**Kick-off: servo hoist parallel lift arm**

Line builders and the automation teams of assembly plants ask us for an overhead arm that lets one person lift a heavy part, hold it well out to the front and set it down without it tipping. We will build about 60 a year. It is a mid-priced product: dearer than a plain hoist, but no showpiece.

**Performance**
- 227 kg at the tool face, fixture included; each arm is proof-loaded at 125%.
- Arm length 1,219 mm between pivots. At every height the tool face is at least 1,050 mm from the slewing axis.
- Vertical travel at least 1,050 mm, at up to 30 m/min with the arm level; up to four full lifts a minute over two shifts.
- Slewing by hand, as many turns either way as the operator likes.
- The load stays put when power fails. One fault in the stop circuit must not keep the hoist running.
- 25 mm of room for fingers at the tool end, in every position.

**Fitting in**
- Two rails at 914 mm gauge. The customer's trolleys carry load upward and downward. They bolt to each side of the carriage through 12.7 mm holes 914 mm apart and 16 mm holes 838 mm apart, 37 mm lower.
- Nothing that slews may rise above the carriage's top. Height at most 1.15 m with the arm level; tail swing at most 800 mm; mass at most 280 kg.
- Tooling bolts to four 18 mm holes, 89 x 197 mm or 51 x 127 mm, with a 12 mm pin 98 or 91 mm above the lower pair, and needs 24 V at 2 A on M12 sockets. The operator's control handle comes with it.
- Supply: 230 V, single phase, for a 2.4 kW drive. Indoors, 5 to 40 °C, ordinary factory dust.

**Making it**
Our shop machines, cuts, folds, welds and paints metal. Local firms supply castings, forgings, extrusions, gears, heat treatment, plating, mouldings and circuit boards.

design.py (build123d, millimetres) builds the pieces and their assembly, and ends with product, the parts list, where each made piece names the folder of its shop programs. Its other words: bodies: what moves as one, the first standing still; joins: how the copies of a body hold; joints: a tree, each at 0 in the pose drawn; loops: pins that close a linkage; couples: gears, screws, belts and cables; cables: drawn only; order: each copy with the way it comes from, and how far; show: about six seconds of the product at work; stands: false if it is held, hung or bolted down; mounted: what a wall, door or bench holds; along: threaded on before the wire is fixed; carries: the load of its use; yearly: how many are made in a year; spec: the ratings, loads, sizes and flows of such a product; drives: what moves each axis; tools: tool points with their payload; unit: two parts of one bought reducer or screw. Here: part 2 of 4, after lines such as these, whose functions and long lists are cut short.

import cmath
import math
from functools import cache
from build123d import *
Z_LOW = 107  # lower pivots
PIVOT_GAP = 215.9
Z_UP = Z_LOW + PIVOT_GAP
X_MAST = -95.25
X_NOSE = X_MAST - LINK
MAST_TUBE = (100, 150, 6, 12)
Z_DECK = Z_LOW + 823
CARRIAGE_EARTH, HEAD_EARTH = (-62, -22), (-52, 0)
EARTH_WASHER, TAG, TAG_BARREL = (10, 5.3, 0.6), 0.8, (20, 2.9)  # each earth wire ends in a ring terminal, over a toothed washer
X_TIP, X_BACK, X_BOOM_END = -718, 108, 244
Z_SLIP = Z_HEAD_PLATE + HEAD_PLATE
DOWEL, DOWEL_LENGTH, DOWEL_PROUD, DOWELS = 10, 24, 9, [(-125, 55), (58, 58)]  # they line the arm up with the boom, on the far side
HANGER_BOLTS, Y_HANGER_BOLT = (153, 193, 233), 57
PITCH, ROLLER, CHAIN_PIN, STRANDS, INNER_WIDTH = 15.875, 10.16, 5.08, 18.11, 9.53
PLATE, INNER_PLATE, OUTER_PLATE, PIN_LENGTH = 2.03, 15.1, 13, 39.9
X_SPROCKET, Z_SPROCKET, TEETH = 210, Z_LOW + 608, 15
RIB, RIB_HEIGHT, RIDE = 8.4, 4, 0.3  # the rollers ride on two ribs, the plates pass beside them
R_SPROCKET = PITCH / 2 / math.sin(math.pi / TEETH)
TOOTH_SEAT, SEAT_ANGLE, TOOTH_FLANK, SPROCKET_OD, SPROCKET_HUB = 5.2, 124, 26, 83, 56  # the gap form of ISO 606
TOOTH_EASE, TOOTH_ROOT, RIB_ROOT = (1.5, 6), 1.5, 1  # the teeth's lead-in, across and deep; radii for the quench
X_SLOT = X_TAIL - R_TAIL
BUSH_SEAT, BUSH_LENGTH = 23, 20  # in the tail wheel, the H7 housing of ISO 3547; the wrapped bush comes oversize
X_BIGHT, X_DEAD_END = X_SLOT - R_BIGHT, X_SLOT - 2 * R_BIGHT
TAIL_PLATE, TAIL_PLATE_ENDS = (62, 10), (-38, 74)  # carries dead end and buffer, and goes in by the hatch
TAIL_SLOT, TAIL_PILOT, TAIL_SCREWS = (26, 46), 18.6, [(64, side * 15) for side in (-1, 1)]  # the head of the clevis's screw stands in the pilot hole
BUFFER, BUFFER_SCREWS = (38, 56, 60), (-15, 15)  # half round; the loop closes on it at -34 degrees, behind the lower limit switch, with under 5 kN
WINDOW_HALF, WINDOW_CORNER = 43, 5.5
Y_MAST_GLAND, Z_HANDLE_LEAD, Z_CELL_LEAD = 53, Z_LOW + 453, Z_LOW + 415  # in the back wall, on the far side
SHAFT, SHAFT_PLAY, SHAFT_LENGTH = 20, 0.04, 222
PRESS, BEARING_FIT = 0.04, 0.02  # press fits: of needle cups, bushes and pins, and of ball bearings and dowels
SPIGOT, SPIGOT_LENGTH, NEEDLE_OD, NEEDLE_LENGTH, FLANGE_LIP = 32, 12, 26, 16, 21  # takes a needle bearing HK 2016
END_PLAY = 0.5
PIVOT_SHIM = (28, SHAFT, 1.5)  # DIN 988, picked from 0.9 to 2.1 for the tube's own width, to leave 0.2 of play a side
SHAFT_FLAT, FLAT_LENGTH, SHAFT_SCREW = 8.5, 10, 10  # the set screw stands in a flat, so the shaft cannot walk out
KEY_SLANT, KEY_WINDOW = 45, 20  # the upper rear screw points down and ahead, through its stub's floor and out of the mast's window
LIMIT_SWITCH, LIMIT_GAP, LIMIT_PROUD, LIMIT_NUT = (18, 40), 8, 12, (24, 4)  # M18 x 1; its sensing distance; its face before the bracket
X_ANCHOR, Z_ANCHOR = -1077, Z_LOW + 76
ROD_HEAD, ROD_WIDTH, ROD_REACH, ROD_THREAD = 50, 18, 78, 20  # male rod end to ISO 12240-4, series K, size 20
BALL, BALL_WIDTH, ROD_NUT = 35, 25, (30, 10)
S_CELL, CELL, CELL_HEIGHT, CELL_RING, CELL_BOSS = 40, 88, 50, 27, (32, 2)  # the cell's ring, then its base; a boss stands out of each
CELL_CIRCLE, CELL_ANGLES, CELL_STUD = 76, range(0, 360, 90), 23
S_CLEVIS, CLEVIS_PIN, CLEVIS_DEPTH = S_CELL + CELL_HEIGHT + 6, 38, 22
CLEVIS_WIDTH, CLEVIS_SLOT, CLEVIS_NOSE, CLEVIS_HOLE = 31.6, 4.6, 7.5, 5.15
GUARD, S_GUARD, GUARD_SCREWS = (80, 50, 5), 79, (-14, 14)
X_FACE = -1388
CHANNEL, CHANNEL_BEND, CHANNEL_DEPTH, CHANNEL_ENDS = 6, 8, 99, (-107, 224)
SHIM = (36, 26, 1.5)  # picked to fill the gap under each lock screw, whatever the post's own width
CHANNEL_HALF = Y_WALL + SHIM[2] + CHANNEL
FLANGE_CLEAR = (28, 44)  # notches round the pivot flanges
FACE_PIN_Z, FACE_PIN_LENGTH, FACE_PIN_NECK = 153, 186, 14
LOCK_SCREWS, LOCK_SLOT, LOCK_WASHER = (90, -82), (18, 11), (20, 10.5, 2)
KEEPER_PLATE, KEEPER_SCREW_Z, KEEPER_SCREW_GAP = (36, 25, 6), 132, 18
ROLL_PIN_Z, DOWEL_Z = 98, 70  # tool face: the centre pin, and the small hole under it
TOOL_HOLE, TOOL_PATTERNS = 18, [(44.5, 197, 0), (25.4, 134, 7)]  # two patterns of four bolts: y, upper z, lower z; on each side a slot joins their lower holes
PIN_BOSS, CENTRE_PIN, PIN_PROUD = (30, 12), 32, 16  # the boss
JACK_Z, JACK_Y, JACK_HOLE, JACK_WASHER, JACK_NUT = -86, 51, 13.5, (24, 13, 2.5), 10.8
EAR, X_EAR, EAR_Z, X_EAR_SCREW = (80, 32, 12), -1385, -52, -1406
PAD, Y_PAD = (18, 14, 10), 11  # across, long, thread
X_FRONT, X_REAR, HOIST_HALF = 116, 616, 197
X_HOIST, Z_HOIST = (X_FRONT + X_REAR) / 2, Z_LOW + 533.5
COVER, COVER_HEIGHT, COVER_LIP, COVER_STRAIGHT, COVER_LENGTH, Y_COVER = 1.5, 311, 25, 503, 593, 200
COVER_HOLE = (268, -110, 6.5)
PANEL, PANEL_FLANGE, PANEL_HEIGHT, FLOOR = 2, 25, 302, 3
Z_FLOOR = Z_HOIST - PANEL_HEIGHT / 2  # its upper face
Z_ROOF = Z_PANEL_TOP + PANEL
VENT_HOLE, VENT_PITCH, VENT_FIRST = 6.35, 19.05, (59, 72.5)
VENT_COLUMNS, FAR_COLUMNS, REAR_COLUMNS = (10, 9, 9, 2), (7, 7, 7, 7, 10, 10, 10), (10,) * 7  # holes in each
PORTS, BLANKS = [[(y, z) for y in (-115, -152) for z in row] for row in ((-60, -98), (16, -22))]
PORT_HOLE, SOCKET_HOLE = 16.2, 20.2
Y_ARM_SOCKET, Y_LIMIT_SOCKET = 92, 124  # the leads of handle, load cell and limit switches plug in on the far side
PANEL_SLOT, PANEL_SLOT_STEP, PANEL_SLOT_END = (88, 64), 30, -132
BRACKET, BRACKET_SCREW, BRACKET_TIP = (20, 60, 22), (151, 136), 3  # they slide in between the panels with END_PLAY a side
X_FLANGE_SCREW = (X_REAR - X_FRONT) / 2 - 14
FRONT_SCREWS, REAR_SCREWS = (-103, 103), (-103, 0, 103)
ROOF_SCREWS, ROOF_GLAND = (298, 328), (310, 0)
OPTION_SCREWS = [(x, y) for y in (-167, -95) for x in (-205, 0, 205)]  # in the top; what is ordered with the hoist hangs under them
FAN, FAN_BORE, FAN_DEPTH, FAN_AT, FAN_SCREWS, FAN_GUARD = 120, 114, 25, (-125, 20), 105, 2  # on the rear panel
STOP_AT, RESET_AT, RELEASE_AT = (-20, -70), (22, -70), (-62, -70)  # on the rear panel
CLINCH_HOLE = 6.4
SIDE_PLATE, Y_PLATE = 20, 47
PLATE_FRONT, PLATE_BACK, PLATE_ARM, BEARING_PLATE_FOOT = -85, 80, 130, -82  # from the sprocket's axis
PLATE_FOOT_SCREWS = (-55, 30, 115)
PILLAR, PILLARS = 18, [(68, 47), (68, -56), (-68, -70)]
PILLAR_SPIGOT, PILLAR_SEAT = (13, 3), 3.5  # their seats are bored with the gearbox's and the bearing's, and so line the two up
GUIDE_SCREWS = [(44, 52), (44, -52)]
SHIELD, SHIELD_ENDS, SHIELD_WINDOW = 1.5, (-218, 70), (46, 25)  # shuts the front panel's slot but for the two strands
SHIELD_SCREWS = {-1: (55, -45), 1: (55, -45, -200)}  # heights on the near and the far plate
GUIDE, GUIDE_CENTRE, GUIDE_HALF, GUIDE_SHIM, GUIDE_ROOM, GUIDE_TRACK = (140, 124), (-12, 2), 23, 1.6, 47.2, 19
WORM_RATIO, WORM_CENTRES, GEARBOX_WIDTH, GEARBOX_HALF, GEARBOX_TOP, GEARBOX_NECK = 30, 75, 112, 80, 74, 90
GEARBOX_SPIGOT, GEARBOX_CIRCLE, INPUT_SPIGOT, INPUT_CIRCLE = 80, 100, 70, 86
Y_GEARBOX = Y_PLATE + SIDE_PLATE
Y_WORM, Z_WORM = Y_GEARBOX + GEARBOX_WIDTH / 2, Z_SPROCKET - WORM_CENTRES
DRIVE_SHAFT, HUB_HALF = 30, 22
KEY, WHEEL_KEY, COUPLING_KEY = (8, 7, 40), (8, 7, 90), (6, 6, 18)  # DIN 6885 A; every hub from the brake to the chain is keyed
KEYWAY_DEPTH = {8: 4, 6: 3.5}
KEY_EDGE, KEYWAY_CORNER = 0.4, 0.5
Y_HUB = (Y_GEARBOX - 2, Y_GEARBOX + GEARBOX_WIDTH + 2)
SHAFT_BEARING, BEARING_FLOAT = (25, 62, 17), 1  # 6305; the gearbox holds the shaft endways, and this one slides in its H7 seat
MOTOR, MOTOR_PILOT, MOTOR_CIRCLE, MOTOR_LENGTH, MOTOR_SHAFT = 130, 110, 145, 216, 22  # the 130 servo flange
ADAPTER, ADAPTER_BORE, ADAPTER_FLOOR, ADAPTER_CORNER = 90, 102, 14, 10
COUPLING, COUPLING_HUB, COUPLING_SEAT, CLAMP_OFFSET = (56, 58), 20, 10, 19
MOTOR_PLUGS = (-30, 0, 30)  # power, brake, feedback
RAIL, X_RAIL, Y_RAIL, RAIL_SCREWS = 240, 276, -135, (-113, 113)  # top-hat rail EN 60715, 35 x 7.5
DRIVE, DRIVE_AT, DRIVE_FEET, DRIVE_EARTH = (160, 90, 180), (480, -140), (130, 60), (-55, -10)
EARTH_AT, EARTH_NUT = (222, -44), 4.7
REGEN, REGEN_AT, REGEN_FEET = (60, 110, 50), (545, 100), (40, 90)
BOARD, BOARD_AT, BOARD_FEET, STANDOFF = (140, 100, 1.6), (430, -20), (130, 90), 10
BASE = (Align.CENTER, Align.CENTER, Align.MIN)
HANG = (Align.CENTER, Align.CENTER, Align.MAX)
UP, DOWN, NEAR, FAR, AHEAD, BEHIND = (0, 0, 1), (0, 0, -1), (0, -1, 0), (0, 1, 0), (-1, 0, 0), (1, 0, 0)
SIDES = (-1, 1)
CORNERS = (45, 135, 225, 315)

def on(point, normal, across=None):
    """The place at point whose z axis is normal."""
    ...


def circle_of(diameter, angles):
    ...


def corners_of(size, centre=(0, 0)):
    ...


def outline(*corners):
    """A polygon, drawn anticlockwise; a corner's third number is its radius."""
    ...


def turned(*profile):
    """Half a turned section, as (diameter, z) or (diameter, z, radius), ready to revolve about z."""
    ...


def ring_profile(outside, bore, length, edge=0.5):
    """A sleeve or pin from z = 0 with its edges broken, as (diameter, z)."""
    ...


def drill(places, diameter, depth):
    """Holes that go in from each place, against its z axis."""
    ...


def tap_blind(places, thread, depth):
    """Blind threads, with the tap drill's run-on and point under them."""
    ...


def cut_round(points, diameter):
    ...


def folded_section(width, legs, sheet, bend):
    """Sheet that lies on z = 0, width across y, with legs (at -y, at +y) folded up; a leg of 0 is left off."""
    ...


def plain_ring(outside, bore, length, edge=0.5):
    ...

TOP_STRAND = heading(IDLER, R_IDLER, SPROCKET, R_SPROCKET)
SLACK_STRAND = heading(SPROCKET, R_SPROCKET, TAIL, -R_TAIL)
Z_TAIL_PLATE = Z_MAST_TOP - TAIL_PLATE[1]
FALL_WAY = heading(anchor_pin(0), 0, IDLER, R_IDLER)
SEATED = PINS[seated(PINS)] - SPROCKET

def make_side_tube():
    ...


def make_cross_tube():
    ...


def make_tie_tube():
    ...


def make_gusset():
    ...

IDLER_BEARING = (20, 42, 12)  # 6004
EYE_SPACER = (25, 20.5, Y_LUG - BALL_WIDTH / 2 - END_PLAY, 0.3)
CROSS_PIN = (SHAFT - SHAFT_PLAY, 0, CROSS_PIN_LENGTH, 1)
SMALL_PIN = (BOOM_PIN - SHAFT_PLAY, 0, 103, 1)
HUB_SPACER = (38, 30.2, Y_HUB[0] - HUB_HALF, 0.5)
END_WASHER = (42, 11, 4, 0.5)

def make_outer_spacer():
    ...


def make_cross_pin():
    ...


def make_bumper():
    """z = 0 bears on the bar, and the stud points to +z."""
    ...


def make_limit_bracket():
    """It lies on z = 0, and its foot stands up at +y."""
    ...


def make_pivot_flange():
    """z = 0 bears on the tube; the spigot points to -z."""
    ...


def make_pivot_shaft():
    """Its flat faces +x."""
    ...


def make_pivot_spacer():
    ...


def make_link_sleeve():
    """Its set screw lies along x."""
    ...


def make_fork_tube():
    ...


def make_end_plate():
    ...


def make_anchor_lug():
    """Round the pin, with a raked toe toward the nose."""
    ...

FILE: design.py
def make_rod_end_ball():
    with BuildPart() as ball:
        Sphere(BALL / 2)
        Box(BALL + 1, BALL + 1, BALL_WIDTH, mode=Mode.INTERSECT)
        Hole(SHAFT / 2)
    return ball.part


def make_eye_spacer():
    return plain_ring(*EYE_SPACER)


def make_load_cell():
    """The sensing half of a pancake cell: the rod end screws into its hub, and its lead leaves toward +y."""
    boss, proud = CELL_BOSS
    with BuildPart() as cell:
        revolve(turned((ROD_THREAD, -proud), (boss, -proud), (boss, 0), *ring_profile(CELL, 0, CELL_RING, 0.8)[:4], (boss, CELL_RING), (boss, CELL_RING - proud),
                       (ROD_THREAD, CELL_RING - proud)), Axis.Z)
        with Locations(on((0, CELL / 2 - 2, 12), (0, 1, 0))):
            Cylinder(6, 10, align=BASE)
        drill([Pos(x, y, CELL_RING) for x, y in circle_of(CELL_CIRCLE, CELL_ANGLES)], 6.6, CELL_RING)
    return cell.part


def make_cell_base():
    """The cell's tension base, with an M12 stud for the clevis and a pad for the guard toward +x; z = 0 bears on the cell's ring."""
    (boss, proud), top = CELL_BOSS, CELL_HEIGHT - CELL_RING
    with BuildPart() as base:
        revolve(turned((0, 0), *ring_profile(CELL, 0, top - proud, 0.8)[:4], (boss, top - proud), (boss, top), (12, top), (12, top + CELL_STUD), (0, top + CELL_STUD)), Axis.Z)
        with Locations((CELL / 2 - 5, 0, 2)):
            Box(12, 38, top - proud - 4, align=BASE)
        drill([on((0, 0, 0), DOWN)], ROD_THREAD + 3, 13)
        drill([on((x, y, 0), DOWN) for x, y in circle_of(CELL_CIRCLE, CELL_ANGLES)], 6, 16)
        drill([on((CELL / 2 + 1, y, S_GUARD - S_CELL - CELL_RING), BEHIND) for y in GUARD_SCREWS], 5, 8)
    return base.part


def make_cell_guard():
    with BuildPart() as guard:
        with BuildSketch():
            RectangleRounded(*GUARD[:2], 2)
            cut_round([(0, y) for y in GUARD_SCREWS], 5.5)
        extrude(amount=GUARD[2])
    return guard.part


def clevis_outline():
    half, shoulder = CLEVIS_DEPTH / 2, CLEVIS_PIN - 12
    with BuildSketch() as clevis:
        add(outline((-half, 0), (half, 0), (half, shoulder), (CLEVIS_NOSE, CLEVIS_PIN), (-CLEVIS_NOSE, CLEVIS_PIN), (-half, shoulder)))
        with Locations((0, CLEVIS_PIN)):
            Circle(CLEVIS_NOSE)
    return clevis.sketch


def make_chain_clevis():
    """Its two tongues stand for an inner link, and take the pin of a connecting link, along y. There is one at each end of the chain."""
    with BuildPart() as clevis:
        extrude(Plane.XZ * clevis_outline(), CLEVIS_WIDTH / 2, both=True)
        with Locations((0, 0, CLEVIS_PIN - 8)):
            Box(2 * CLEVIS_DEPTH, CLEVIS_SLOT, 20, align=BASE, mode=Mode.SUBTRACT)
        drill([on((0, -CLEVIS_WIDTH / 2, CLEVIS_PIN), (0, -1, 0))], CLEVIS_HOLE, CLEVIS_WIDTH)
        tap_blind([on((0, 0, 0), (0, 0, -1))], 12, 20)
    return clevis.part


# ================================================================ tool face
def make_tool_channel():
    """x runs up from the lower pivot; the tool face is z = 0 and the legs stand toward +z."""
    low, high = CHANNEL_ENDS
    pivot, (before, beside) = X_NOSE - X_FACE, FLANGE_CLEAR
    with BuildPart() as channel:
        extrude(Pos(low, 0, 0) * folded_section(2 * CHANNEL_HALF, (CHANNEL_DEPTH, CHANNEL_DEPTH), CHANNEL, CHANNEL_BEND), high - low, dir=(1, 0, 0))
        with BuildSketch(Plane.XZ):
            with Locations((0, pivot + before), (PIVOT_GAP, pivot + before)):
                RectangleRounded(2 * beside, 4 * before, 6)
            with Locations((FACE_PIN_Z, pivot)):
                Circle(SHAFT / 2)
            with Locations(*[(z, pivot) for z in LOCK_SCREWS]):
                SlotOverall(*LOCK_SLOT, rotation=90)
            with Locations(*[(KEEPER_SCREW_Z, pivot + end * KEEPER_SCREW_GAP / 2) for end in SIDES]):
                Circle(5 / 2)
        extrude(amount=CHANNEL_HALF, both=True, mode=Mode.SUBTRACT)
        with BuildSketch():
            with Locations(*[(z, side * y) for y, z, _ in TOOL_PATTERNS for side in SIDES]):
                Circle(TOOL_HOLE / 2)
            with Locations(*[(JACK_Z, side * JACK_Y) for side in SIDES]):
                Circle(JACK_HOLE / 2)
            with Locations((ROLL_PIN_Z, 0)):
                Circle((12 - PRESS) / 2)
            with Locations((DOWEL_Z, 0)):
                Circle(8 / 2)
            for side in SIDES:
                outer, inner = [Vector(z, side * y) for y, _, z in TOOL_PATTERNS]
                SlotCenterPoint((outer + inner) / 2, inner, TOOL_HOLE)
        extrude(amount=CHANNEL, mode=Mode.SUBTRACT)
    return channel.part


def make_pin_boss():
    with BuildPart() as boss:
        with BuildSketch():
            Circle(PIN_BOSS[0] / 2)
            cut_round([(0, 0)], 12 - PRESS)
        extrude(amount=PIN_BOSS[1])
    return boss.part


def make_leg_shim():
    """It slides in from +x astride its screw, as far as the leg's edge."""
    length, width, thickness = SHIM
    edge = X_FACE + CHANNEL_DEPTH - X_NOSE
    with BuildPart() as shim:
        with BuildSketch():
            with Locations((edge - length / 2, 0)):
                RectangleRounded(length, width, 2)
            with Locations((-length / 2, 0)):
                SlotCenterToCenter(length, LOCK_SLOT[1], mode=Mode.SUBTRACT)
        extrude(amount=thickness)
    return shim.part


def make_adjuster_ear():
    with BuildPart() as ear:
        with BuildSketch():
            RectangleRounded(*EAR[:2], 1.5)
            cut_round([(X_EAR_SCREW - X_EAR, 0)], 12)
        extrude(amount=EAR[2] / 2, both=True)
    return ear.part


def make_thrust_pad():
    with BuildPart() as pad:
        revolve(turned(*ring_profile(PAD[0], 0, PAD[1], 1)), Axis.Z)
        drill([Pos(0, 0, PAD[1])], 12, PAD[2])
    return pad.part


FACE_PIN_GROOVE = (CHANNEL_HALF - END_PLAY, CHANNEL_HALF + KEEPER_PLATE[2] + END_PLAY)


def face_pin_rim():
    """A keeper plate lies in the groove at each end."""
    size, half, (inner, outer) = SHAFT - SHAFT_PLAY, FACE_PIN_LENGTH / 2, FACE_PIN_GROOVE
    end = [(size, inner), (FACE_PIN_NECK, inner), (FACE_PIN_NECK, outer), (size, outer), (size, half - 1), (size - 2, half)]
    return [*[(d, -z) for d, z in end[::-1]], *end]


def make_face_pin():
    with BuildPart() as pin:
        revolve(turned((0, -FACE_PIN_LENGTH / 2), *face_pin_rim(), (0, FACE_PIN_LENGTH / 2)), Axis.Z)
    return pin.part


KEEPER_PLATE_Z = FACE_PIN_Z - FACE_PIN_NECK / 2 - END_PLAY - KEEPER_PLATE[1] / 2


def make_keeper_plate():
    with BuildPart() as plate:
        with BuildSketch():
            RectangleRounded(*KEEPER_PLATE[:2], 1.5)
            cut_round([(end * KEEPER_SCREW_GAP / 2, KEEPER_SCREW_Z - KEEPER_PLATE_Z) for end in SIDES], 5.5)
        extrude(amount=KEEPER_PLATE[2])
    return plate.part


# ================================================================ chain
def link_plate(height):
    """A waisted plate from a pin at the origin to the next, along x."""
    lobe, waist = height / 2, 0.39 * height
    x, y = 0.42 * lobe, math.sqrt(1 - 0.42 ** 2) * lobe
    with BuildSketch() as plate:
        with BuildLine():
            ThreePointArc((x, y), (-lobe, 0), (x, -y))
            ThreePointArc((x, -y), (PITCH / 2, -waist), (PITCH - x, -y))
            ThreePointArc((PITCH - x, -y), (PITCH + lobe, 0), (PITCH - x, y))
            ThreePointArc((PITCH - x, y), (PITCH / 2, waist), (x, y))
        make_face()
    return plate.sketch


def inner_link():
    """Two rollers between two plates, in each strand."""
    with BuildPart() as link:
        for middle in (-STRANDS / 2, STRANDS / 2):
            for low in (middle + INNER_WIDTH / 2, middle - INNER_WIDTH / 2 - PLATE):
                extrude(Plane.XY.offset(low) * link_plate(INNER_PLATE), PLATE, dir=(0, 0, 1))
            with Locations((0, 0, middle), (PITCH, 0, middle)):
                Cylinder(ROLLER / 2, INNER_WIDTH)
        drill([Pos(x, 0, STRANDS) for x in (0, PITCH)], CHAIN_PIN + 0.1, 2 * STRANDS)
    return link.part


PIN_PLATE, CENTRE_PLATES, COVER_PLATE = (-STRANDS, PLATE), (-PLATE, 2 * PLATE), (STRANDS - PLATE, PLATE)  # each one's underside and thickness


def outer_link(*plates):
    """Those plates of an outer link, on its two pins."""
    with BuildPart() as link:
        for low, thickness in plates:
            extrude(Plane.XY.offset(low) * link_plate(OUTER_PLATE), thickness, dir=(0, 0, 1))
        with Locations((0, 0), (PITCH, 0)):
            Cylinder(CHAIN_PIN / 2, PIN_LENGTH)
    return link.part


def loose_plate(low, thickness, press=0):
    """A plate of a connecting link, which comes without the pins."""
    with BuildPart() as plate:
        extrude(Plane.XY.offset(low) * link_plate(OUTER_PLATE), thickness, dir=(0, 0, 1))
        drill([Pos(x, 0, STRANDS) for x in (0, PITCH)], CHAIN_PIN - press, 2 * STRANDS)
    return plate.part


def make_tail_plate():
    """Clevis and buffer hang under z = 0; the chain comes down through its slot."""
    (width, thickness), (front, back) = TAIL_PLATE, TAIL_PLATE_ENDS
    with BuildPart() as plate:
        with BuildSketch():
            with Locations(((front + back) / 2, 0)):
                RectangleRounded(back - front, width, 8)
            with Locations((X_SLOT, 0)):
                RectangleRounded(*TAIL_SLOT, WINDOW_CORNER, mode=Mode.SUBTRACT)
            cut_round([(X_DEAD_END, 0)], 12.5)
            cut_round(TAIL_SCREWS, 9)
        extrude(amount=thickness)
        with Locations(*[(X_BIGHT, y, thickness) for y in BUFFER_SCREWS]):
            CounterSinkHole(3.3, 6.75, counter_sink_angle=90)
    return plate.part


def make_stop_buffer():
    """z = 0 is its steel back, and the crown points down."""
    width, length, height = BUFFER
    with BuildPart() as buffer:
        with BuildSketch(Plane.XZ):
            Rectangle(width, height - width / 2, align=(Align.CENTER, Align.MAX))
            with Locations((0, width / 2 - height)):
                Circle(width / 2)
        extrude(amount=length / 2, both=True)
        drill([Pos(0, y) for y in BUFFER_SCREWS], 6, 12)
    return buffer.part


# ================================================================ hoist drive; round the sprocket's axis
PLATE_TOP, PLATE_STEP = Z_ROOF - Z_SPROCKET, X_BOOM_END + 4 - X_SPROCKET
PLATE_FOOT = Z_FLOOR - Z_SPROCKET
PLATE_WINDOW = ((0, -150), (110, 80))


def edge_threads(side):
    """For the hanger on top, and for the shield in front."""
    tap_blind([on((x - X_SPROCKET, PLATE_TOP, SIDE_PLATE / 2), (0, 1, 0)) for x in HANGER_BOLTS], 10, 22)
    tap_blind([on((PLATE_FRONT, y, SIDE_PLATE / 2), (-1, 0, 0)) for y in SHIELD_SCREWS[side]], 5, 11)


def make_gearbox_plate():
    """z = 0 bears on the gearbox; the chain runs above z = 20."""
    roof = PLATE_TOP - PANEL
    with BuildPart() as plate:
        with BuildSketch():
            add(outline((PLATE_FRONT, PLATE_FOOT + 3), (PLATE_FRONT + 17, PLATE_FOOT + 3), (PLATE_FRONT + 17, PLATE_FOOT), (PLATE_ARM, PLATE_FOOT),
                        (PLATE_ARM, PLATE_FOOT + 30), (PLATE_BACK, PLATE_FOOT + 60), (PLATE_BACK, roof - 34, 10), (PLATE_ARM, roof - 34), (PLATE_ARM, roof),
                        (PLATE_STEP, roof), (PLATE_STEP, PLATE_TOP), (PLATE_FRONT + 17, PLATE_TOP), (PLATE_FRONT + 17, roof - 3), (PLATE_FRONT, roof - 3)))
            with Locations(PLATE_WINDOW[0]):
                RectangleRounded(*PLATE_WINDOW[1], 15, mode=Mode.SUBTRACT)
            Circle(GEARBOX_SPIGOT / 2, mode=Mode.SUBTRACT)
            cut_round(PILLARS + GUIDE_SCREWS, 8)
        extrude(amount=SIDE_PLATE)
        drill([Pos(x, y, SIDE_PLATE) for x, y in PILLARS], PILLAR_SPIGOT[0], PILLAR_SEAT)
        with Locations(*[(x, y, SIDE_PLATE) for x, y in circle_of(GEARBOX_CIRCLE, CORNERS)]):
            CounterBoreHole(4.5, 7, 9)
        edge_threads(1)
        tap_blind([on((x - X_SPROCKET, roof, SIDE_PLATE / 2), (0, 1, 0)) for x in ROOF_SCREWS], 8, 16)
        tap_blind([on((x, PLATE_FOOT, SIDE_PLATE / 2), (0, -1, 0)) for x in PLATE_FOOT_SCREWS], 8, 16)
    return plate.part


BEARING_LIP = 54


def make_bearing_plate():
    """z = 0 faces the chain, and the bearing goes in there."""
    roof = PLATE_TOP - PANEL
    with BuildPart() as plate:
        with BuildSketch():
            add(outline((PLATE_FRONT, BEARING_PLATE_FOOT, 10), (PLATE_BACK, BEARING_PLATE_FOOT, 10), (PLATE_BACK, roof), (PLATE_STEP, roof),
                        (PLATE_STEP, PLATE_TOP), (PLATE_FRONT + 17, PLATE_TOP), (PLATE_FRONT + 17, roof - 3), (PLATE_FRONT, roof - 3)))
            Circle(BEARING_LIP / 2, mode=Mode.SUBTRACT)
            cut_round(PILLARS, 9)
        extrude(amount=SIDE_PLATE)
        Cylinder(SHAFT_BEARING[1] / 2, SHAFT_BEARING[2] + BEARING_FLOAT, align=BASE, mode=Mode.SUBTRACT)
        drill([on((x, y, 0), (0, 0, -1)) for x, y in PILLARS], PILLAR_SPIGOT[0], PILLAR_SEAT)
        edge_threads(-1)
    return plate.part


def make_slot_shield():
    """x runs across the arm and y up from the sprocket's axis."""
    low, high = SHIELD_ENDS
    with BuildPart() as shield:
        with BuildSketch():
            with Locations((0, (low + high) / 2)):
                RectangleRounded(2 * Y_GEARBOX, high - low, 4)
            for way in (TOP_STRAND, SLACK_STRAND):
                start = 1j * way * R_SPROCKET
                with Locations((0, (start + way * (PLATE_FRONT - start.real) / way.real).imag)):
                    RectangleRounded(*SHIELD_WINDOW, 3, mode=Mode.SUBTRACT)
            cut_round([(side * Y_HANGER_BOLT, y) for side in SIDES for y in SHIELD_SCREWS[side]], 5.5)
        extrude(amount=SHIELD)
    return shield.part


PILLAR_BORE = 8.5


def pillar_steps():
    """A spigot at each end; z = 0 is the middle."""
    spigot, tip = PILLAR_SPIGOT[0] - BEARING_FIT, Y_PLATE + PILLAR_SPIGOT[1]
    end = [(PILLAR, Y_PLATE - 0.3), (PILLAR - 0.6, Y_PLATE), (spigot, Y_PLATE), (spigot, tip - 0.5), (spigot - 1, tip)]
    return [*[(d, -z) for d, z in end[::-1]], *end]


def make_pillar():
    steps = pillar_steps()
    with BuildPart() as pillar:
        revolve(turned(*steps, (PILLAR_BORE, steps[-1][1]), (PILLAR_BORE, steps[0][1])), Axis.Z)
    return pillar.part


GUIDE_HEIGHT = Y_PLATE - GUIDE_SHIM + GUIDE_HALF
GUIDE_BORE, GUIDE_COUNTERBORE = 42, 6
GUIDE_SLEEVE = (11, 8.5, GUIDE_HEIGHT - GUIDE_COUNTERBORE + 0.2, 0.3)  # stands proud, and takes the screw's preload


def guide_track():
    """The room of the sprocket and the ways of both strands; what stays between the ways strips the chain off the teeth."""
    with BuildSketch() as track:
        Circle(GUIDE_ROOM)
        for point, way in ((1j * TOP_STRAND * R_SPROCKET, -TOP_STRAND), (1j * SLACK_STRAND * R_SPROCKET, SLACK_STRAND)):
            with Locations(Pos(point.real, point.imag) * Rot(0, 0, math.degrees(cmath.phase(way)))):
                with Locations((60, 0)):
                    SlotCenterToCenter(120, GUIDE_TRACK)
    return track.sketch


def guide_outline():
    with BuildSketch() as plan:
        with Locations(GUIDE_CENTRE):
            RectangleRounded(*GUIDE, 4)
        Circle(GUIDE_BORE / 2, mode=Mode.SUBTRACT)
    return plan.sketch


def make_chain_guide():
    """z = 0 bears on its shims."""
    with BuildPart() as guide:
        extrude(guide_outline(), GUIDE_HEIGHT)
        extrude(Plane.XY.offset(GUIDE_HEIGHT) * guide_track(), 2 * GUIDE_HALF, dir=(0, 0, -1), mode=Mode.SUBTRACT)
        with Locations(*[(x, y, GUIDE_HEIGHT) for x, y in GUIDE_SCREWS]):
            CounterBoreHole((GUIDE_SLEEVE[0] + 0.1) / 2, 7, GUIDE_COUNTERBORE)
    return guide.part


def make_guide_sleeve():
    return plain_ring(*GUIDE_SLEEVE)


def tooth_gaps():
    """Each gap is a roller's seat, which runs out into a convex flank on either side."""
    edge = cmath.rect(1, math.radians(180 - SEAT_ANGLE / 2))
    centre = R_SPROCKET + edge * (TOOTH_SEAT + TOOTH_FLANK)
    foot, middle, tip = [centre - edge * cmath.rect(TOOTH_FLANK, math.radians(turn)) for turn in (0, 9, 18)]
    up, down = [[(point.real, side * point.imag) for point in (foot, middle, tip)] for side in (1, -1)]
    with BuildSketch() as gap:
        with BuildLine():
            ThreePointArc(up[0], (R_SPROCKET - TOOTH_SEAT, 0), down[0])
            ThreePointArc(*down)
            Polyline(down[2], (R_SPROCKET + 16, down[2][1]), (R_SPROCKET + 16, up[2][1]), up[2])
            ThreePointArc(*up[::-1])
        make_face()
    return [Rot(0, 0, k * 360 / TEETH) * gap.sketch for k in range(TEETH)]


def sprocket_rim():
    """The blank's outside, from z = 0; the teeth are eased toward their tips."""
    rim, (ease, deep) = [], TOOTH_EASE
    for middle in (HUB_HALF - STRANDS / 2, HUB_HALF + STRANDS / 2):
        low, high = middle - RIB / 2, middle + RIB / 2
        rim += [(SPROCKET_HUB, low, TOOTH_ROOT), (SPROCKET_OD - 2 * deep, low), (SPROCKET_OD, low + ease),
                (SPROCKET_OD, high - ease), (SPROCKET_OD - 2 * deep, high), (SPROCKET_HUB, high, TOOTH_ROOT)]
    return [(SPROCKET_HUB - 1, 0), (SPROCKET_HUB, 0.5), *rim, (SPROCKET_HUB, 2 * HUB_HALF - 0.5), (SPROCKET_HUB - 1, 2 * HUB_HALF)]


def keyway_top(key, shaft):
    """The roof of a hub's keyway, from the axis."""
    return shaft / 2 - KEYWAY_DEPTH[key[0]] + key[1] + 0.3


def keyway(key, shaft):
    half, top = key[0] / 2, keyway_top(key, shaft)
    return outline((0, -half), (top, -half, KEYWAY_CORNER), (top, half, KEYWAY_CORNER), (0, half))


def key_plan(key, shaft, z):
    """A key on the floor of its keyway; the shaft lies along z, and the key toward +x."""
    with BuildSketch(Plane.YZ.offset(shaft / 2 - KEYWAY_DEPTH[key[0]])) as plan:
        with Locations((0, z)):
            SlotOverall(key[2], key[0], rotation=90)
    return plan.sketch


def make_sprocket():
    with BuildPart() as sprocket:
        revolve(turned(*sprocket_rim(), *ring_profile(SPROCKET_HUB, DRIVE_SHAFT, 2 * HUB_HALF)[4:]), Axis.Z)
        extrude([gap.face() for gap in tooth_gaps()], 2 * HUB_HALF, dir=(0, 0, 1), mode=Mode.SUBTRACT)
        extrude(keyway(KEY, DRIVE_SHAFT), 2 * HUB_HALF, mode=Mode.SUBTRACT)
    return sprocket.part


SHAFT_ENDS = (-Y_PLATE - SHAFT_BEARING[2] - 1, Y_HUB[1] - 1)
SHAFT_KEYS = [(KEY, DRIVE_SHAFT, 0), (WHEEL_KEY, DRIVE_SHAFT, Y_WORM)]
SHAFT_COLLAR, SHAFT_SHOULDER = 36, 32
JOURNAL, HUB_SEAT = SHAFT_BEARING[0] + 0.01, DRIVE_SHAFT - 0.02  # ground to k5 and g6

def shaft_steps(journal=JOURNAL, seat=HUB_SEAT):
    """From the bearing's end to the gearbox's, as (diameter, z); z = 0 is the middle of the chain."""
    start, end = SHAFT_ENDS
    return [(journal - 2, start), (journal, start + 1), (journal, -Y_PLATE), (SHAFT_SHOULDER, -Y_PLATE), (SHAFT_SHOULDER, -Y_PLATE + 4),
            (SHAFT_COLLAR, -Y_PLATE + 6), (SHAFT_COLLAR, -HUB_HALF), (seat, -HUB_HALF), (seat, end - 1), (seat - 2, end)]


def make_sprocket_shaft():
    start, end = SHAFT_ENDS
    with BuildPart() as shaft:
        revolve(turned((0, start), *shaft_steps(), (0, end)), Axis.Z)
        for key in SHAFT_KEYS:
            extrude(key_plan(*key), KEY[1], mode=Mode.SUBTRACT)
        tap_blind([Pos(0, 0, end)], 10, 22)
    return shaft.part


BEARING_LAND, BALL_TRACK = 37, (52, 8)


def ball_track(play):
    width, (track, balls) = SHAFT_BEARING[2], BALL_TRACK
    side = [(BEARING_LAND + play, 0), (BEARING_LAND + play, (width - balls - play) / 2), (track + play, (width - balls - play) / 2)]
    return [*side, *[(d, width - z) for d, z in side[::-1]]]


def make_shaft_bearing_inner():
    bore, _, width = SHAFT_BEARING
    with BuildPart() as ring:
        revolve(turned((bore, 0), *ball_track(0), (bore, width)), Axis.Z)
    return ring.part


def make_shaft_bearing_outer():
    bore, outside, width = SHAFT_BEARING
    with BuildPart() as ring:
        revolve(turned(*ring_profile(outside, bore, width, 0.3)[:4], *ball_track(0.1)[::-1]), Axis.Z)
    return ring.part


def make_hub_spacer():
    return plain_ring(*HUB_SPACER)


def make_end_washer():
    return plain_ring(*END_WASHER)


def parallel_key(size, shaft, z):
    with BuildPart() as key:
        extrude(key_plan(size, shaft, z), size[1])
        chamfer(key.faces().sort_by(Axis.X)[-1].edges(), KEY_EDGE)
    return key.part


WORM_SHAFT, WORM_END, MOTOR_END = 19, GEARBOX_NECK + 32, -42
WORM_KEY, MOTOR_KEY = (COUPLING_KEY, WORM_SHAFT, WORM_END - 12), (COUPLING_KEY, MOTOR_SHAFT, MOTOR_END + 11.5)


def make_gearbox_case():
    """y = 0 is its mounting face, the wheel's axis is y, and the worm lies under it along x."""
    half, top, low, middle = GEARBOX_HALF, GEARBOX_TOP, -WORM_CENTRES - 50, GEARBOX_WIDTH / 2
    worm = lambda x: on((x, middle, -WORM_CENTRES), (1, 0, 0), (0, 1, 0))
    with BuildPart() as case:
        extrude(Plane.XZ * outline((-half, low, 8), (half, low, 8), (half, top, 40), (-half, top, 40)), GEARBOX_WIDTH, dir=(0, 1, 0))
        with Locations(*[(0, y, z) for y in range(20, 100, 12) for z in (top, low)]):
            Box(2 * half, 6, 8, mode=Mode.SUBTRACT)  # fins
        with Locations(on((0, 0, 0), (0, -1, 0))):
            Cylinder((GEARBOX_SPIGOT - SHAFT_PLAY) / 2, 3, align=BASE)
        with Locations(worm(half)):
            Cylinder(50, GEARBOX_NECK - half, align=BASE)
            Cylinder((INPUT_SPIGOT - SHAFT_PLAY) / 2, GEARBOX_NECK - half + 3, align=BASE)
        drill([on((0, -3, 0), (0, -1, 0))], 46, GEARBOX_WIDTH + 3)
        drill([on((0, middle - 22, 0), (0, -1, 0))], 130, 44)
        drill([worm(45)], 52, 90)
        drill([worm(GEARBOX_NECK + 3)], 25.1, GEARBOX_NECK + 66)
        drill([on((x, 0, z), (0, -1, 0)) for x, z in circle_of(GEARBOX_CIRCLE, CORNERS)], 8, 17)
        drill([worm(GEARBOX_NECK) * Pos(*point) for point in circle_of(INPUT_CIRCLE, CORNERS)], 8, 15)
    return case.part


def make_worm_wheel():
    """The bronze wheel on its hollow shaft; z as on the sprocket shaft."""
    (start, end), rim = Y_HUB, 2 * WORM_CENTRES - 37
    with BuildPart() as wheel:
        revolve(turned((DRIVE_SHAFT, start), (45.9, start), (45.9, Y_WORM - 15), (rim, Y_WORM - 15), (rim, Y_WORM + 15), (45.9, Y_WORM + 15), (45.9, end), (DRIVE_SHAFT, end)), Axis.Z)
        extrude(Plane.XY.offset(start) * keyway(WHEEL_KEY, DRIVE_SHAFT), end - start, mode=Mode.SUBTRACT)
    return wheel.part


def make_worm():
    with BuildPart() as worm:
        revolve(turned((0, -62), (25, -62), (25, -32), (36, -30), (36, 30), (25, 32), (25, GEARBOX_NECK + 3), (WORM_SHAFT, GEARBOX_NECK + 3),
                       (WORM_SHAFT, WORM_END - 1), (WORM_SHAFT - 2, WORM_END), (0, WORM_END)), Axis.Z)
        extrude(key_plan(*WORM_KEY), COUPLING_KEY[1], mode=Mode.SUBTRACT)
    return worm.part


def adapter_outline():
    with BuildSketch() as square:
        Rectangle(MOTOR, MOTOR)
        chamfer(square.vertices(), ADAPTER_CORNER)
    return square.sketch


PILOT_DEPTH, CLAMPS = 5, (COUPLING_HUB / 2, COUPLING[1] - COUPLING_HUB / 2)


def make_motor_adapter():
    """z = 0 bears on the gearbox, and the motor on the other end."""
    top = Pos(0, 0, ADAPTER)
    with BuildPart() as adapter:
        extrude(adapter_outline(), ADAPTER)
        drill([top], INPUT_SPIGOT, ADAPTER)
        drill([top], ADAPTER_BORE, ADAPTER - ADAPTER_FLOOR)
        drill([top], MOTOR_PILOT, PILOT_DEPTH)
        drill([Pos(x, y, ADAPTER_FLOOR) for x, y in circle_of(INPUT_CIRCLE, CORNERS)], 9, ADAPTER_FLOOR)
        tap_blind([top * Pos(*point) for point in circle_of(MOTOR_CIRCLE, CORNERS)], 8, 17)
        drill([on((MOTOR / 2, CLAMP_OFFSET, COUPLING_SEAT + z), (1, 0, 0)) for z in CLAMPS], 10, MOTOR / 2)  # a key reaches each of the coupling's clamp screws
    return adapter.part


def make_coupling():
    """Two keyed clamp hubs whose jaws interlock, so that the brake holds even with a clamp slack or the spider gone."""
    (outside, length), hub = COUPLING, COUPLING_HUB
    with BuildPart() as coupling:
        revolve(turned((WORM_SHAFT, 0), (outside, 0), (outside, hub), (outside - 3, hub), (outside - 3, length - hub), (outside, length - hub), (outside, length),
                       (MOTOR_SHAFT, length), (MOTOR_SHAFT, length - hub), (27, length - hub), (27, hub), (WORM_SHAFT, hub)), Axis.Z)
        drill([on((outside / 2, CLAMP_OFFSET, z), (1, 0, 0)) for z in CLAMPS], 10.5, 16)
        for shaft, start in ((WORM_SHAFT, 0), (MOTOR_SHAFT, length - hub)):
            extrude(Plane.XY.offset(start) * keyway(COUPLING_KEY, shaft), hub, mode=Mode.SUBTRACT)
    return coupling.part


MOTOR_FLANGE, X_MOTOR_PLUG = 12, 170


def make_motor_stator():
    """z = 0 is the flange's face; brake and encoder are at the far end, and three sockets stand on +y."""
    with BuildPart() as motor:
        extrude(adapter_outline(), MOTOR_FLANGE)
        with BuildSketch() as body:
            Rectangle(MOTOR - 2, MOTOR - 2)
            chamfer(body.vertices(), 37)
        extrude(amount=MOTOR_LENGTH - 26)
        Cylinder(50, MOTOR_LENGTH, align=BASE)
        Cylinder((MOTOR_PILOT - SHAFT_PLAY) / 2, 3.5, align=HANG)
        with Locations((0, MOTOR / 2 + 4, X_MOTOR_PLUG)):
            Box(88, 36, 30)
        with Locations(*[(x, MOTOR / 2 + 11, X_MOTOR_PLUG - 15) for x in MOTOR_PLUGS]):
            Cylinder(10.5, 34, align=HANG)
        drill([Pos(x, y, MOTOR_FLANGE) for x, y in circle_of(MOTOR_CIRCLE, CORNERS)], 9, MOTOR_FLANGE)
        drill([Pos(0, 0, 135)], 71, 115)
        drill([Pos(0, 0, 200)], 25.1, 204)
    return motor.part


def make_motor_rotor():
    with BuildPart() as rotor:
        revolve(turned((0, MOTOR_END), (MOTOR_SHAFT - 2, MOTOR_END), (MOTOR_SHAFT, MOTOR_END + 1), (MOTOR_SHAFT, -4), (25, -4), (25, 21), (70, 21), (70, 134),
                       (25, 134), (25, 199), (0, 199)), Axis.Z)
        extrude(key_plan(*MOTOR_KEY), COUPLING_KEY[1], mode=Mode.SUBTRACT)
    return rotor.part


# ================================================================ hoist housing
FLOOR_SCREWS = [(end * X_FLANGE_SCREW, y) for end, row in ((-1, FRONT_SCREWS), (1, REAR_SCREWS)) for y in row]
FLANGE_SCREW_DEPTH = (X_REAR - X_FRONT) / 2 - X_FLANGE_SCREW
HANDLE_PORT, CELL_PORT, LIMIT_PORT = (Y_ARM_SOCKET, Z_HANDLE_LEAD - Z_HOIST), (Y_ARM_SOCKET, Z_CELL_LEAD - Z_HOIST), (Y_LIMIT_SOCKET, Z_CELL_LEAD - Z_HOIST + 2)


def from_middle(points):
    return [(x - X_HOIST, y) for x, y in points]


def vent_field(side, columns):
    return [(side * (VENT_FIRST[0] + i * VENT_PITCH), VENT_FIRST[1] - j * VENT_PITCH) for i, count in enumerate(columns) for j in range(count)]


def end_panel(screws):
    """The outer face is z = 0 and y is up; both flanges take clinch nuts."""
    extrude(Pos(-HOIST_HALF, 0, 0) * folded_section(PANEL_HEIGHT, (PANEL_FLANGE, PANEL_FLANGE), PANEL, PANEL), 2 * HOIST_HALF, dir=(1, 0, 0))
    drill([on((x, PANEL_HEIGHT / 2, FLANGE_SCREW_DEPTH), (0, 1, 0)) for x in screws], CLINCH_HOLE, PANEL_HEIGHT)
    drill([Pos(x, y, PANEL) for x, y in corners_of([2 * size for size in BRACKET_SCREW])], 5.5, PANEL)


def make_front_panel():
    wide, narrow = PANEL_SLOT[0] / 2, PANEL_SLOT[1] / 2
    slot = [(narrow, PANEL_SLOT_END, 4), (narrow, PANEL_SLOT_STEP), (wide, PANEL_SLOT_STEP, 4), (wide, PANEL_HEIGHT)]
    with BuildPart() as panel:
        end_panel(FRONT_SCREWS)
        extrude(outline(*slot, *[(-x, *rest) for x, *rest in slot[::-1]]), PANEL_FLANGE, mode=Mode.SUBTRACT)
        drill([Pos(x, y, PANEL) for x, y in vent_field(-1, VENT_COLUMNS) + vent_field(1, FAR_COLUMNS)], VENT_HOLE, PANEL)
        drill([Pos(x, y, PANEL) for x, y in [*PORTS, *BLANKS, CELL_PORT, LIMIT_PORT]], PORT_HOLE, PANEL)
        drill([Pos(*HANDLE_PORT, PANEL)], SOCKET_HOLE, PANEL)
    return panel.part


def make_rear_panel():
    """Its x runs against the arm's y. All of it"""
    fan = (-FAN_AT[0], FAN_AT[1])
    with BuildPart() as panel:
        end_panel(REAR_SCREWS)
        drill([Pos(x, y, PANEL) for x, y in vent_field(-1, REAR_COLUMNS)], VENT_HOLE, PANEL)
        drill([Pos(*fan, PANEL)], FAN_BORE, PANEL)
        drill([Pos(x, y, PANEL) for x, y in corners_of((FAN_SCREWS, FAN_SCREWS), fan)], 4.5, PANEL)
        drill([Pos(-y, z, PANEL) for y, z in (STOP_AT, RESET_AT, RELEASE_AT)], PORT_HOLE, PANEL)
    return panel.part


def make_hoist_floor():
    with BuildPart() as floor:
        with BuildSketch():
            RectangleRounded(X_REAR - X_FRONT, 2 * HOIST_HALF, 2)
            cut_round(FLOOR_SCREWS + from_middle(corners_of(DRIVE_FEET, DRIVE_AT) + corners_of(REGEN_FEET, REGEN_AT) + [EARTH_AT]), 5.5)
            cut_round(from_middle([(X_SPROCKET + x, Y_HANGER_BOLT) for x in PLATE_FOOT_SCREWS]), 9)
            cut_round(from_middle([(X_RAIL + x, Y_RAIL) for x in RAIL_SCREWS]), 4.5)
            cut_round(from_middle(corners_of(BOARD_FEET, BOARD_AT)), 4.2)
        extrude(amount=FLOOR)
    return floor.part


def make_top_cover():
    """It passes the hanger plate by a notch."""
    notch = X_BOOM_END + 5 - X_FRONT
    with BuildPart() as cover:
        with BuildSketch():
            RectangleRounded(X_REAR - X_FRONT, 2 * HOIST_HALF, 2)
            with Locations((X_FRONT - X_HOIST, 0)):
                RectangleRounded(2 * notch, 2 * Y_GEARBOX + 2, 1, mode=Mode.SUBTRACT)
            cut_round(FLOOR_SCREWS, 5.5)
            cut_round(from_middle([(x, Y_HANGER_BOLT) for x in ROOF_SCREWS]), 9)
            cut_round(from_middle([ROOF_GLAND]), PORT_HOLE)
            cut_round(OPTION_SCREWS, CLINCH_HOLE)
        extrude(amount=PANEL)
    return cover.part


def make_side_cover():
    """The outer face is z = 0; the lips lap over top and floor."""
    x, y = COVER_STRAIGHT / 2, COVER_HEIGHT / 2 - 2 * COVER
    with BuildPart() as cover:
        extrude(folded_section(COVER_HEIGHT, (COVER_LIP, COVER_LIP), COVER, COVER), x, both=True)
        with BuildSketch():
            with BuildLine():
                ThreePointArc((x, -y), (COVER_LENGTH / 2, 0), (x, y))
                Line((x, y), (-x, y))
                ThreePointArc((-x, y), (-COVER_LENGTH / 2, 0), (-x, -y))
                Line((-x, -y), (x, -y))
            make_face()
        extrude(amount=COVER, dir=(0, 0, 1))
        drill([Pos(end * COVER_HOLE[0], COVER_HOLE[1], COVER) for end in SIDES], COVER_HOLE[2], COVER)
    return cover.part


BRACKET_NUT = BRACKET[1] / 2 - (Y_COVER - COVER - BRACKET_SCREW[0])


def make_cover_bracket():
    """z = 0 faces an end panel; the short leg is spot welded to the cover."""
    width, length, leg = BRACKET
    with BuildPart() as bracket:
        extrude(folded_section(length, (0, leg), COVER, COVER), width / 2, both=True)
        chamfer(bracket.edges().filter_by(Axis.Z).group_by(Axis.Y)[0], BRACKET_TIP)
        drill([Pos(0, BRACKET_NUT, COVER)], CLINCH_HOLE, COVER)
    return bracket.part


# ================================================================ electrics
def make_interface_board():
    with BuildPart() as board:
        with BuildSketch():
            Rectangle(*BOARD[:2])
            cut_round(corners_of(BOARD_FEET), 3.2)
        extrude(amount=BOARD[2])
    return board.part


def make_din_rail():
    half = [(13.5, 0), (13.5, 6.5), (17.5, 6.5), (17.5, 7.5), (12.5, 7.5), (12.5, 1)]
    with BuildPart() as rail:
        extrude(Plane.YZ * outline(*half, *[(-y, z) for y, z in half[::-1]]), RAIL / 2, both=True)
        drill([Pos(x, 0, 1) for x in RAIL_SCREWS], 4.5, 1)
    return rail.part


def rail_unit(width, depth, shoulder, height):
    """A unit that clips on the rail, with its terminals on the two shoulders; z = 0 is the rail's foot."""
    half = [(17.5, 7.5), (17.5, 6.5), (16.8, 6.5), (17.6, 3), (depth / 2, 3), (depth / 2, shoulder), (22, shoulder), (22, height)]
    with BuildPart() as unit:
        extrude(Plane.YZ * outline(*half, *[(-y, z) for y, z in half[::-1]]), width / 2, both=True)
    return unit.part


TERMINALS, BREAKER, CONTROL_BREAKER = (36, 60, 42, 48), (36, 86, 52, 76), (18, 86, 52, 76)
CONTACTOR, SAFETY, SUPPLY = (45, 78, 66, 92), (22.5, 99, 100, 117), (40, 110, 105, 115)


def make_servo_drive():
    length, width, height = DRIVE
    with BuildPart() as drive:
        Box(length, width, height, align=BASE)
        with Locations(*[(0, -width / 2, z) for z in range(24, height - 10, 12)]):
            Box(length, 50, 8, mode=Mode.SUBTRACT)  # heat sink
        with Locations((-45, 20, height), (0, 20, height), (45, 20, height)):
            Box(38, 16, 12, align=BASE)  # plugs: mains and shunt, motor, feedback and control
        drill([on((x, y, 0), (0, 0, -1)) for x, y in corners_of(DRIVE_FEET)], 5, 10)
        drill([Pos(*DRIVE_EARTH, height)], 5, 14)
    return drive.part


def make_regen_unit():
    length, width, height = REGEN
    with BuildPart() as unit:
        Box(length, width, height, align=BASE)
        with Locations(*[(0, y, height) for y in range(-35, 50, 10)]):
            Box(length, 6, 50, mode=Mode.SUBTRACT)
        drill([on((x, y, 0), (0, 0, -1)) for x, y in corners_of(REGEN_FEET)], 5, 10)
    return unit.part


def make_fan():
    with BuildPart() as fan:
        with BuildSketch():
            RectangleRounded(FAN, FAN, 4)
            Circle(FAN_BORE / 2, mode=Mode.SUBTRACT)
            Circle(21)
            with PolarLocations(39, 7):
                Rectangle(42, 9, rotation=15)
            cut_round(corners_of((FAN_SCREWS, FAN_SCREWS)), 4.5)
        extrude(amount=FAN_DEPTH)
    return fan.part


def make_fan_guard():
    """Rings of wire, 6 apart, on a cross with four eyes."""
    eyes = corners_of((FAN_SCREWS, FAN_SCREWS))
    with BuildPart() as guard:
        with BuildSketch():
            for radius in range(FAN_BORE // 2 - 3, 0, -8):
                Circle(radius)
                Circle(radius - FAN_GUARD, mode=Mode.SUBTRACT)
            for turn in CORNERS[:2]:
                Rectangle(math.dist(eyes[0], eyes[3]), FAN_GUARD, rotation=turn)
            with Locations(*eyes):
                Circle(4.5)
            cut_round(eyes, 4.5)
        extrude(amount=FAN_GUARD)
    return guard.part


def fitting(thread, reach, collar, *head, bore=0, recess=None):
    """A threaded panel fitting: z = 0 bears on the panel, a hexagon of that width stands on it, then the head's (diameter, z)."""
    with BuildPart() as part:
        revolve(turned((0, -reach), (thread - 1, -reach), (thread, 0.5 - reach), (thread, 0), *head, (0, head[-1][1])), Axis.Z)
        if collar:
            with BuildSketch():
                RegularPolygon(collar / 2, 6, major_radius=False)
            extrude(amount=3.5)
        if bore:
            Hole(bore / 2)
        if recess:
            drill([Pos(0, 0, head[-1][1])], *recess)
    return part.part


# Round connectors: the socket's thread and height, how far the plug screws on, and the plug's diameter and length.
M12_PLUG, M23_PLUG = (12, 13, 8, 15, 42), (23, 20, 10, 26, 56)


def cable_plug(size, _, grip, outside, length):
    """z = 0 bears on the socket's end."""
    with BuildPart() as plug:
        revolve(turned((size, -grip), (outside, -grip), (outside, 6), (outside - 2, 7), (outside - 2, length - grip - 10), (0.6 * outside, length - grip), (0, length - grip),
                       (0, 0), (size, 0)), Axis.Z)
    return plug.part


def make_m12_socket():
    size, height = M12_PLUG[:2]
    return fitting(16, 12, 18, (size, 0), (size, height), recess=(8.5, 8))


def make_blanking_plug():
    return fitting(16, 12, 0, (18.5, 0), (18.5, 1.2), (16, 2.2))


def make_stop_button():
    return fitting(16, 26, 0, (22, 0), (22, 8), (14, 8), (14, 12), (32, 14), (32, 19), (26, 23))


def make_reset_button():
    return fitting(16, 26, 0, (19, 0), (19, 4), (14, 4), (14, 6))


def make_release_switch():
    return fitting(16, 26, 0, (19, 0), (19, 4), (15, 4), (15, 12), recess=(6, 8))


def make_m23_socket():
    size, height = M23_PLUG[:2]
    return fitting(20, 12, 25, (size, 0), (size, height), recess=(18, 12))


def make_gland_m16():
    return fitting(16, 8, 19, (15.2, 0), (15.2, 5.5), (21.2, 5.5), (21.2, 19), (15.2, 25), bore=10)


def make_gland_m12():
    return fitting(12, 8, 15, (12, 0), (12, 5.5), (16.7, 5.5), (16.7, 16), (12, 22), bore=6.5)


# ================================================================ standard parts
CAP_HEAD = {4: (7, 3), 5: (8.5, 4), 6: (10, 5), 8: (13, 6), 10: (16, 8), 12: (18, 10), 14: (21, 12), 16: (24, 14)}  # ISO 4762: head, key
BUTTON_HEAD = {3: (5.6, 2.4, 2), 4: (7.6, 2.2, 2.5), 5: (9.5, 2.75, 3), 6: (10.5, 3.3, 4), 8: (14, 4.4, 5)}  # head, height, key


def screw(size, length, head, key, key_depth):
    """The head's (diameter, z) stand on z = 0, and the shank points to -z."""
    tip = min(0.6, 0.12 * size)
    with BuildPart() as part:
        revolve(turned((0, -length), (size - 2 * tip, -length), (size, tip - length), *head, (0, head[-1][1])), Axis.Z)
        with BuildSketch(Plane.XY.offset(head[-1][1])):
            RegularPolygon(key / 2, 6, major_radius=False)
        extrude(amount=-key_depth, mode=Mode.SUBTRACT)
    return part.part


def cap_screw(size, length):
    head, key = CAP_HEAD[size]
    return screw(size, length, [(size, 0), (head, 0), (head, 0.9 * size), (head - 0.18 * size, size)], key, 0.55 * size)


def button_screw(size, length):
    head, high, key = BUTTON_HEAD[size]
    return screw(size, length, [(size, 0), (head, 0), (head, 0.15 * high), (0.9 * head, 0.4 * high), (0.68 * head, 0.8 * high), (0.42 * head, high)], key, 0.55 * high)


def countersunk_screw(size, length):
    return screw(size, length, [(size, -0.62 * size), (2.24 * size, 0)], size * 2 / 3, 0.44 * size)


def set_screw(size, length):
    return screw(size, length, [(size, 0)], size / 2, min(0.39 * length, size))


def nut(size, flats, height, collar=0):
    with BuildPart() as part:
        with BuildSketch():
            RegularPolygon(flats / 2, 6, major_radius=False)
        extrude(amount=height)
        ease = 0.06 * flats
        revolve(turned((0, 0), (flats, 0), (1.16 * flats, ease), (1.16 * flats, height - ease), (flats, height), (0, height)), Axis.Z, mode=Mode.INTERSECT)
        if collar:
            with Locations((0, 0, height)):
                Cone(0.47 * flats, 0.4 * flats, collar, align=BASE)
        Hole(size / 2)
    return part.part


def bush(outside, bore, length):
    with BuildPart() as part:
        Cylinder(outside / 2, length, align=BASE)
        Hole(bore / 2)
    return part.part


def make_clinch_nut():
    with BuildPart() as part:
        revolve(turned((5, -0.9), (CLINCH_HOLE, -0.9), (CLINCH_HOLE, 0), (8.7, 0), (8.7, 2), (5, 2)), Axis.Z)
    return part.part


def make_earth_tag():
    """A ring terminal; its barrel lies along x."""
    (outside, bore, _), (reach, height) = EARTH_WASHER, TAG_BARREL
    with BuildPart() as tag:
        with BuildSketch():
            Circle(outside / 2)
            Rectangle(0.7 * reach, 4, align=(Align.MIN, Align.CENTER))
            Circle(bore / 2, mode=Mode.SUBTRACT)
        extrude(amount=TAG)
        with Locations(on((reach, 0, height), (1, 0, 0))):
            Cylinder(2.75, reach / 2, align=HANG)
    return tag.part


def clamp_collar(outside, bore, width):
    """A slit collar with its own screw."""
    with BuildPart() as collar:
        revolve(turned(*ring_profile(outside, bore, width, 0.6)), Axis.Z)
        Box(outside, 1.2, width, align=(Align.MIN, Align.CENTER, Align.MIN), mode=Mode.SUBTRACT)
        with Locations(on(((outside + bore) / 4, 0, width / 2), (0, 1, 0))):
            Cylinder(2, 8)
    return collar.part


# ================================================================ places
PIVOTS = [(X_MAST, Z_LOW), (X_MAST, Z_UP), (X_NOSE, Z_LOW), (X_NOSE, Z_UP)]
ANCHOR = on((X_ANCHOR, 0, Z_ANCHOR), (FALL_WAY.real, 0, FALL_WAY.imag), (FALL_WAY.imag, 0, -FALL_WAY.real))
ON_SPROCKET = on((X_SPROCKET, 0, Z_SPROCKET), FAR, (SEATED.real, 0, SEATED.imag))
TOOL_FACE = on((X_FACE, 0, Z_LOW), BEHIND, UP)
FRONT_PANEL, REAR_PANEL = on((X_FRONT, 0, Z_HOIST), BEHIND, FAR), on((X_REAR, 0, Z_HOIST), AHEAD, NEAR)
BRACKETS = [on((X_HOIST + end * ((X_REAR - X_FRONT) / 2 - PANEL - END_PLAY), side * (Y_COVER - COVER - BRACKET[1] / 2), Z_HOIST + level * BRACKET_SCREW[1]), (-end, 0, 0), (0, 0, side * end))
            for side in SIDES for end in SIDES for level in SIDES]
DEAD_END = on((X_DEAD_END, 0, Z_TAIL_PLATE), DOWN, BEHIND)
X_MAST_BACK, ON_MAST = X_MAST + MAST_TUBE[0] / 2, Pos(X_MAST, 0, Z_LOW)
Z_BOARD = Z_FLOOR + STANDOFF - FLOOR
EARTH_POINTS = [on((*CARRIAGE_EARTH, Z_DECK), UP, (-CARRIAGE_EARTH[0], -CARRIAGE_EARTH[1], 0)), on((*HEAD_EARTH, Z_SLIP), UP, FAR), on((*EARTH_AT, Z_FLOOR), UP, NEAR),
                Pos(*DRIVE_AT, Z_FLOOR) * on((*DRIVE_EARTH, DRIVE[2]), UP, AHEAD)]
EARTH_TAGS = [place * Pos(0, 0, EARTH_WASHER[2] + rise) for place, rise in zip(EARTH_POINTS, (0, 0, EARTH_NUT, 0))]
KEY_WAYS = [DOWN, (-math.cos(math.radians(KEY_SLANT)), 0, -math.sin(math.radians(KEY_SLANT))), DOWN, UP]  # from which each pivot's set screw is driven


def across(x, y, z, way=FAR):
    """A place on an axis that crosses the arm."""
    return on((x, y, z), way, BEHIND)


def both_sides(x, y, z, upward=UP):
    """The places at -y and +y, each with its z pointing outward."""
    return [on((x, side * y, z), (0, side, 0), upward) for side in SIDES]


def on_worm(x):
    return on((x, Y_WORM, Z_WORM), BEHIND, FAR)


def under_floor(points):
    return [on((x, y, Z_FLOOR - FLOOR), DOWN) for x, y in points]


def in_hoist(points):
    return [(x + X_HOIST, y) for x, y in points]


if __name__ == "__main__":
    side_tube, cross_tube, tie_tube, gusset, fork_tube, end_plate = make_side_tube(), make_cross_tube(), make_tie_tube(), make_gusset(), make_fork_tube(), make_end_plate()
    sleeve, flange, shaft, spacer, cross_pin = make_link_sleeve(), make_pivot_flange(), make_pivot_shaft(), make_pivot_spacer(), make_cross_pin()
    lug, ear, keeper_plate, clevis, outer_spacer = make_anchor_lug(), make_adjuster_ear(), make_keeper_plate(), make_chain_clevis(), make_outer_spacer()
    pillar, side_cover, bracket, clinch_nut = make_pillar(), make_side_cover(), make_cover_bracket(), make_clinch_nut()
    port, plug, gland, inner, outer = make_m12_socket(), make_blanking_plug(), make_gland_m16(), inner_link(), outer_link(PIN_PLATE, CENTRE_PLATES, COVER_PLATE)
    connecting_link, centre_plates, cover_plate = outer_link(PIN_PLATE), loose_plate(*CENTRE_PLATES), loose_plate(*COVER_PLATE, PRESS)
    big_socket, small_gland, leg_shim, eye_spacer, buffer_screw = make_m23_socket(), make_gland_m12(), make_leg_shim(), make_eye_spacer(), countersunk_screw(6, 20)
    needles, wrapped_bush = bush(NEEDLE_OD, SHAFT, NEEDLE_LENGTH), bush(BUSH_SEAT + PRESS, SHAFT, BUSH_LENGTH)
    race_6004, shell_6004 = bush(27, *IDLER_BEARING[::2]), plain_ring(IDLER_BEARING[1], 27.6, IDLER_BEARING[2], 0.3)
    collar_20, collar_16 = clamp_collar(40, CROSS_PIN[0], 15), clamp_collar(34, SMALL_PIN[0], 13)
    m16x45, m12x50, m14x60, m10x30, m10x25 = cap_screw(16, 45), cap_screw(12, 50), cap_screw(14, 60), cap_screw(10, 30), cap_screw(10, 25)
    m8x130, m8x80, m8x25, m6x40, m5x12, m4x10 = cap_screw(8, 130), cap_screw(8, 80), cap_screw(8, 25), cap_screw(6, 40), cap_screw(5, 12), cap_screw(4, 10)
    button_8, button_6, button_5, button_4, long_button_4, pan_3 = [button_screw(*size) for size in ((8, 16), (6, 8), (5, 10), (4, 12), (4, 35), (3, 6))]
    flange_screw, shaft_screw, jack_screw, adjuster, pad = countersunk_screw(6, 12), set_screw(8, SHAFT_SCREW), set_screw(12, 80), set_screw(12, 100), make_thrust_pad()
    lock_nut_14, nut_12, panel_nut, nut_5, lock_nut_4 = nut(14, 21, 12.8, 4.2), nut(12, 18, JACK_NUT), nut(16, 24, 8), nut(5, 8, EARTH_NUT), nut(4, 7, 3.2, 1.8)
    weld_nut_10, weld_nut_12, earth_washer, earth_tag = nut(10, 17, 8), nut(12, 19, 10), bush(*EARTH_WASHER), make_earth_tag()
    shim, washer_12, standoff, guide_sleeve = bush(16, 8.4, GUIDE_SHIM), bush(*JACK_WASHER), bush(4.2, 3, STANDOFF), make_guide_sleeve()
    pivot_shim, washer_10, thin_nut_12, dowel = bush(*PIVOT_SHIM), bush(*LOCK_WASHER), nut(12, 18, 6), plain_ring(DOWEL, 0, DOWEL_LENGTH, 1)
    coupling_key, small_plug, bumper, limit_screw = parallel_key(*WORM_KEY), cable_plug(*M12_PLUG), make_bumper(), button_screw(5, 12)
    limit_bracket, limit_switch = make_limit_bracket(), plain_ring(LIMIT_SWITCH[0], 0, LIMIT_SWITCH[1])
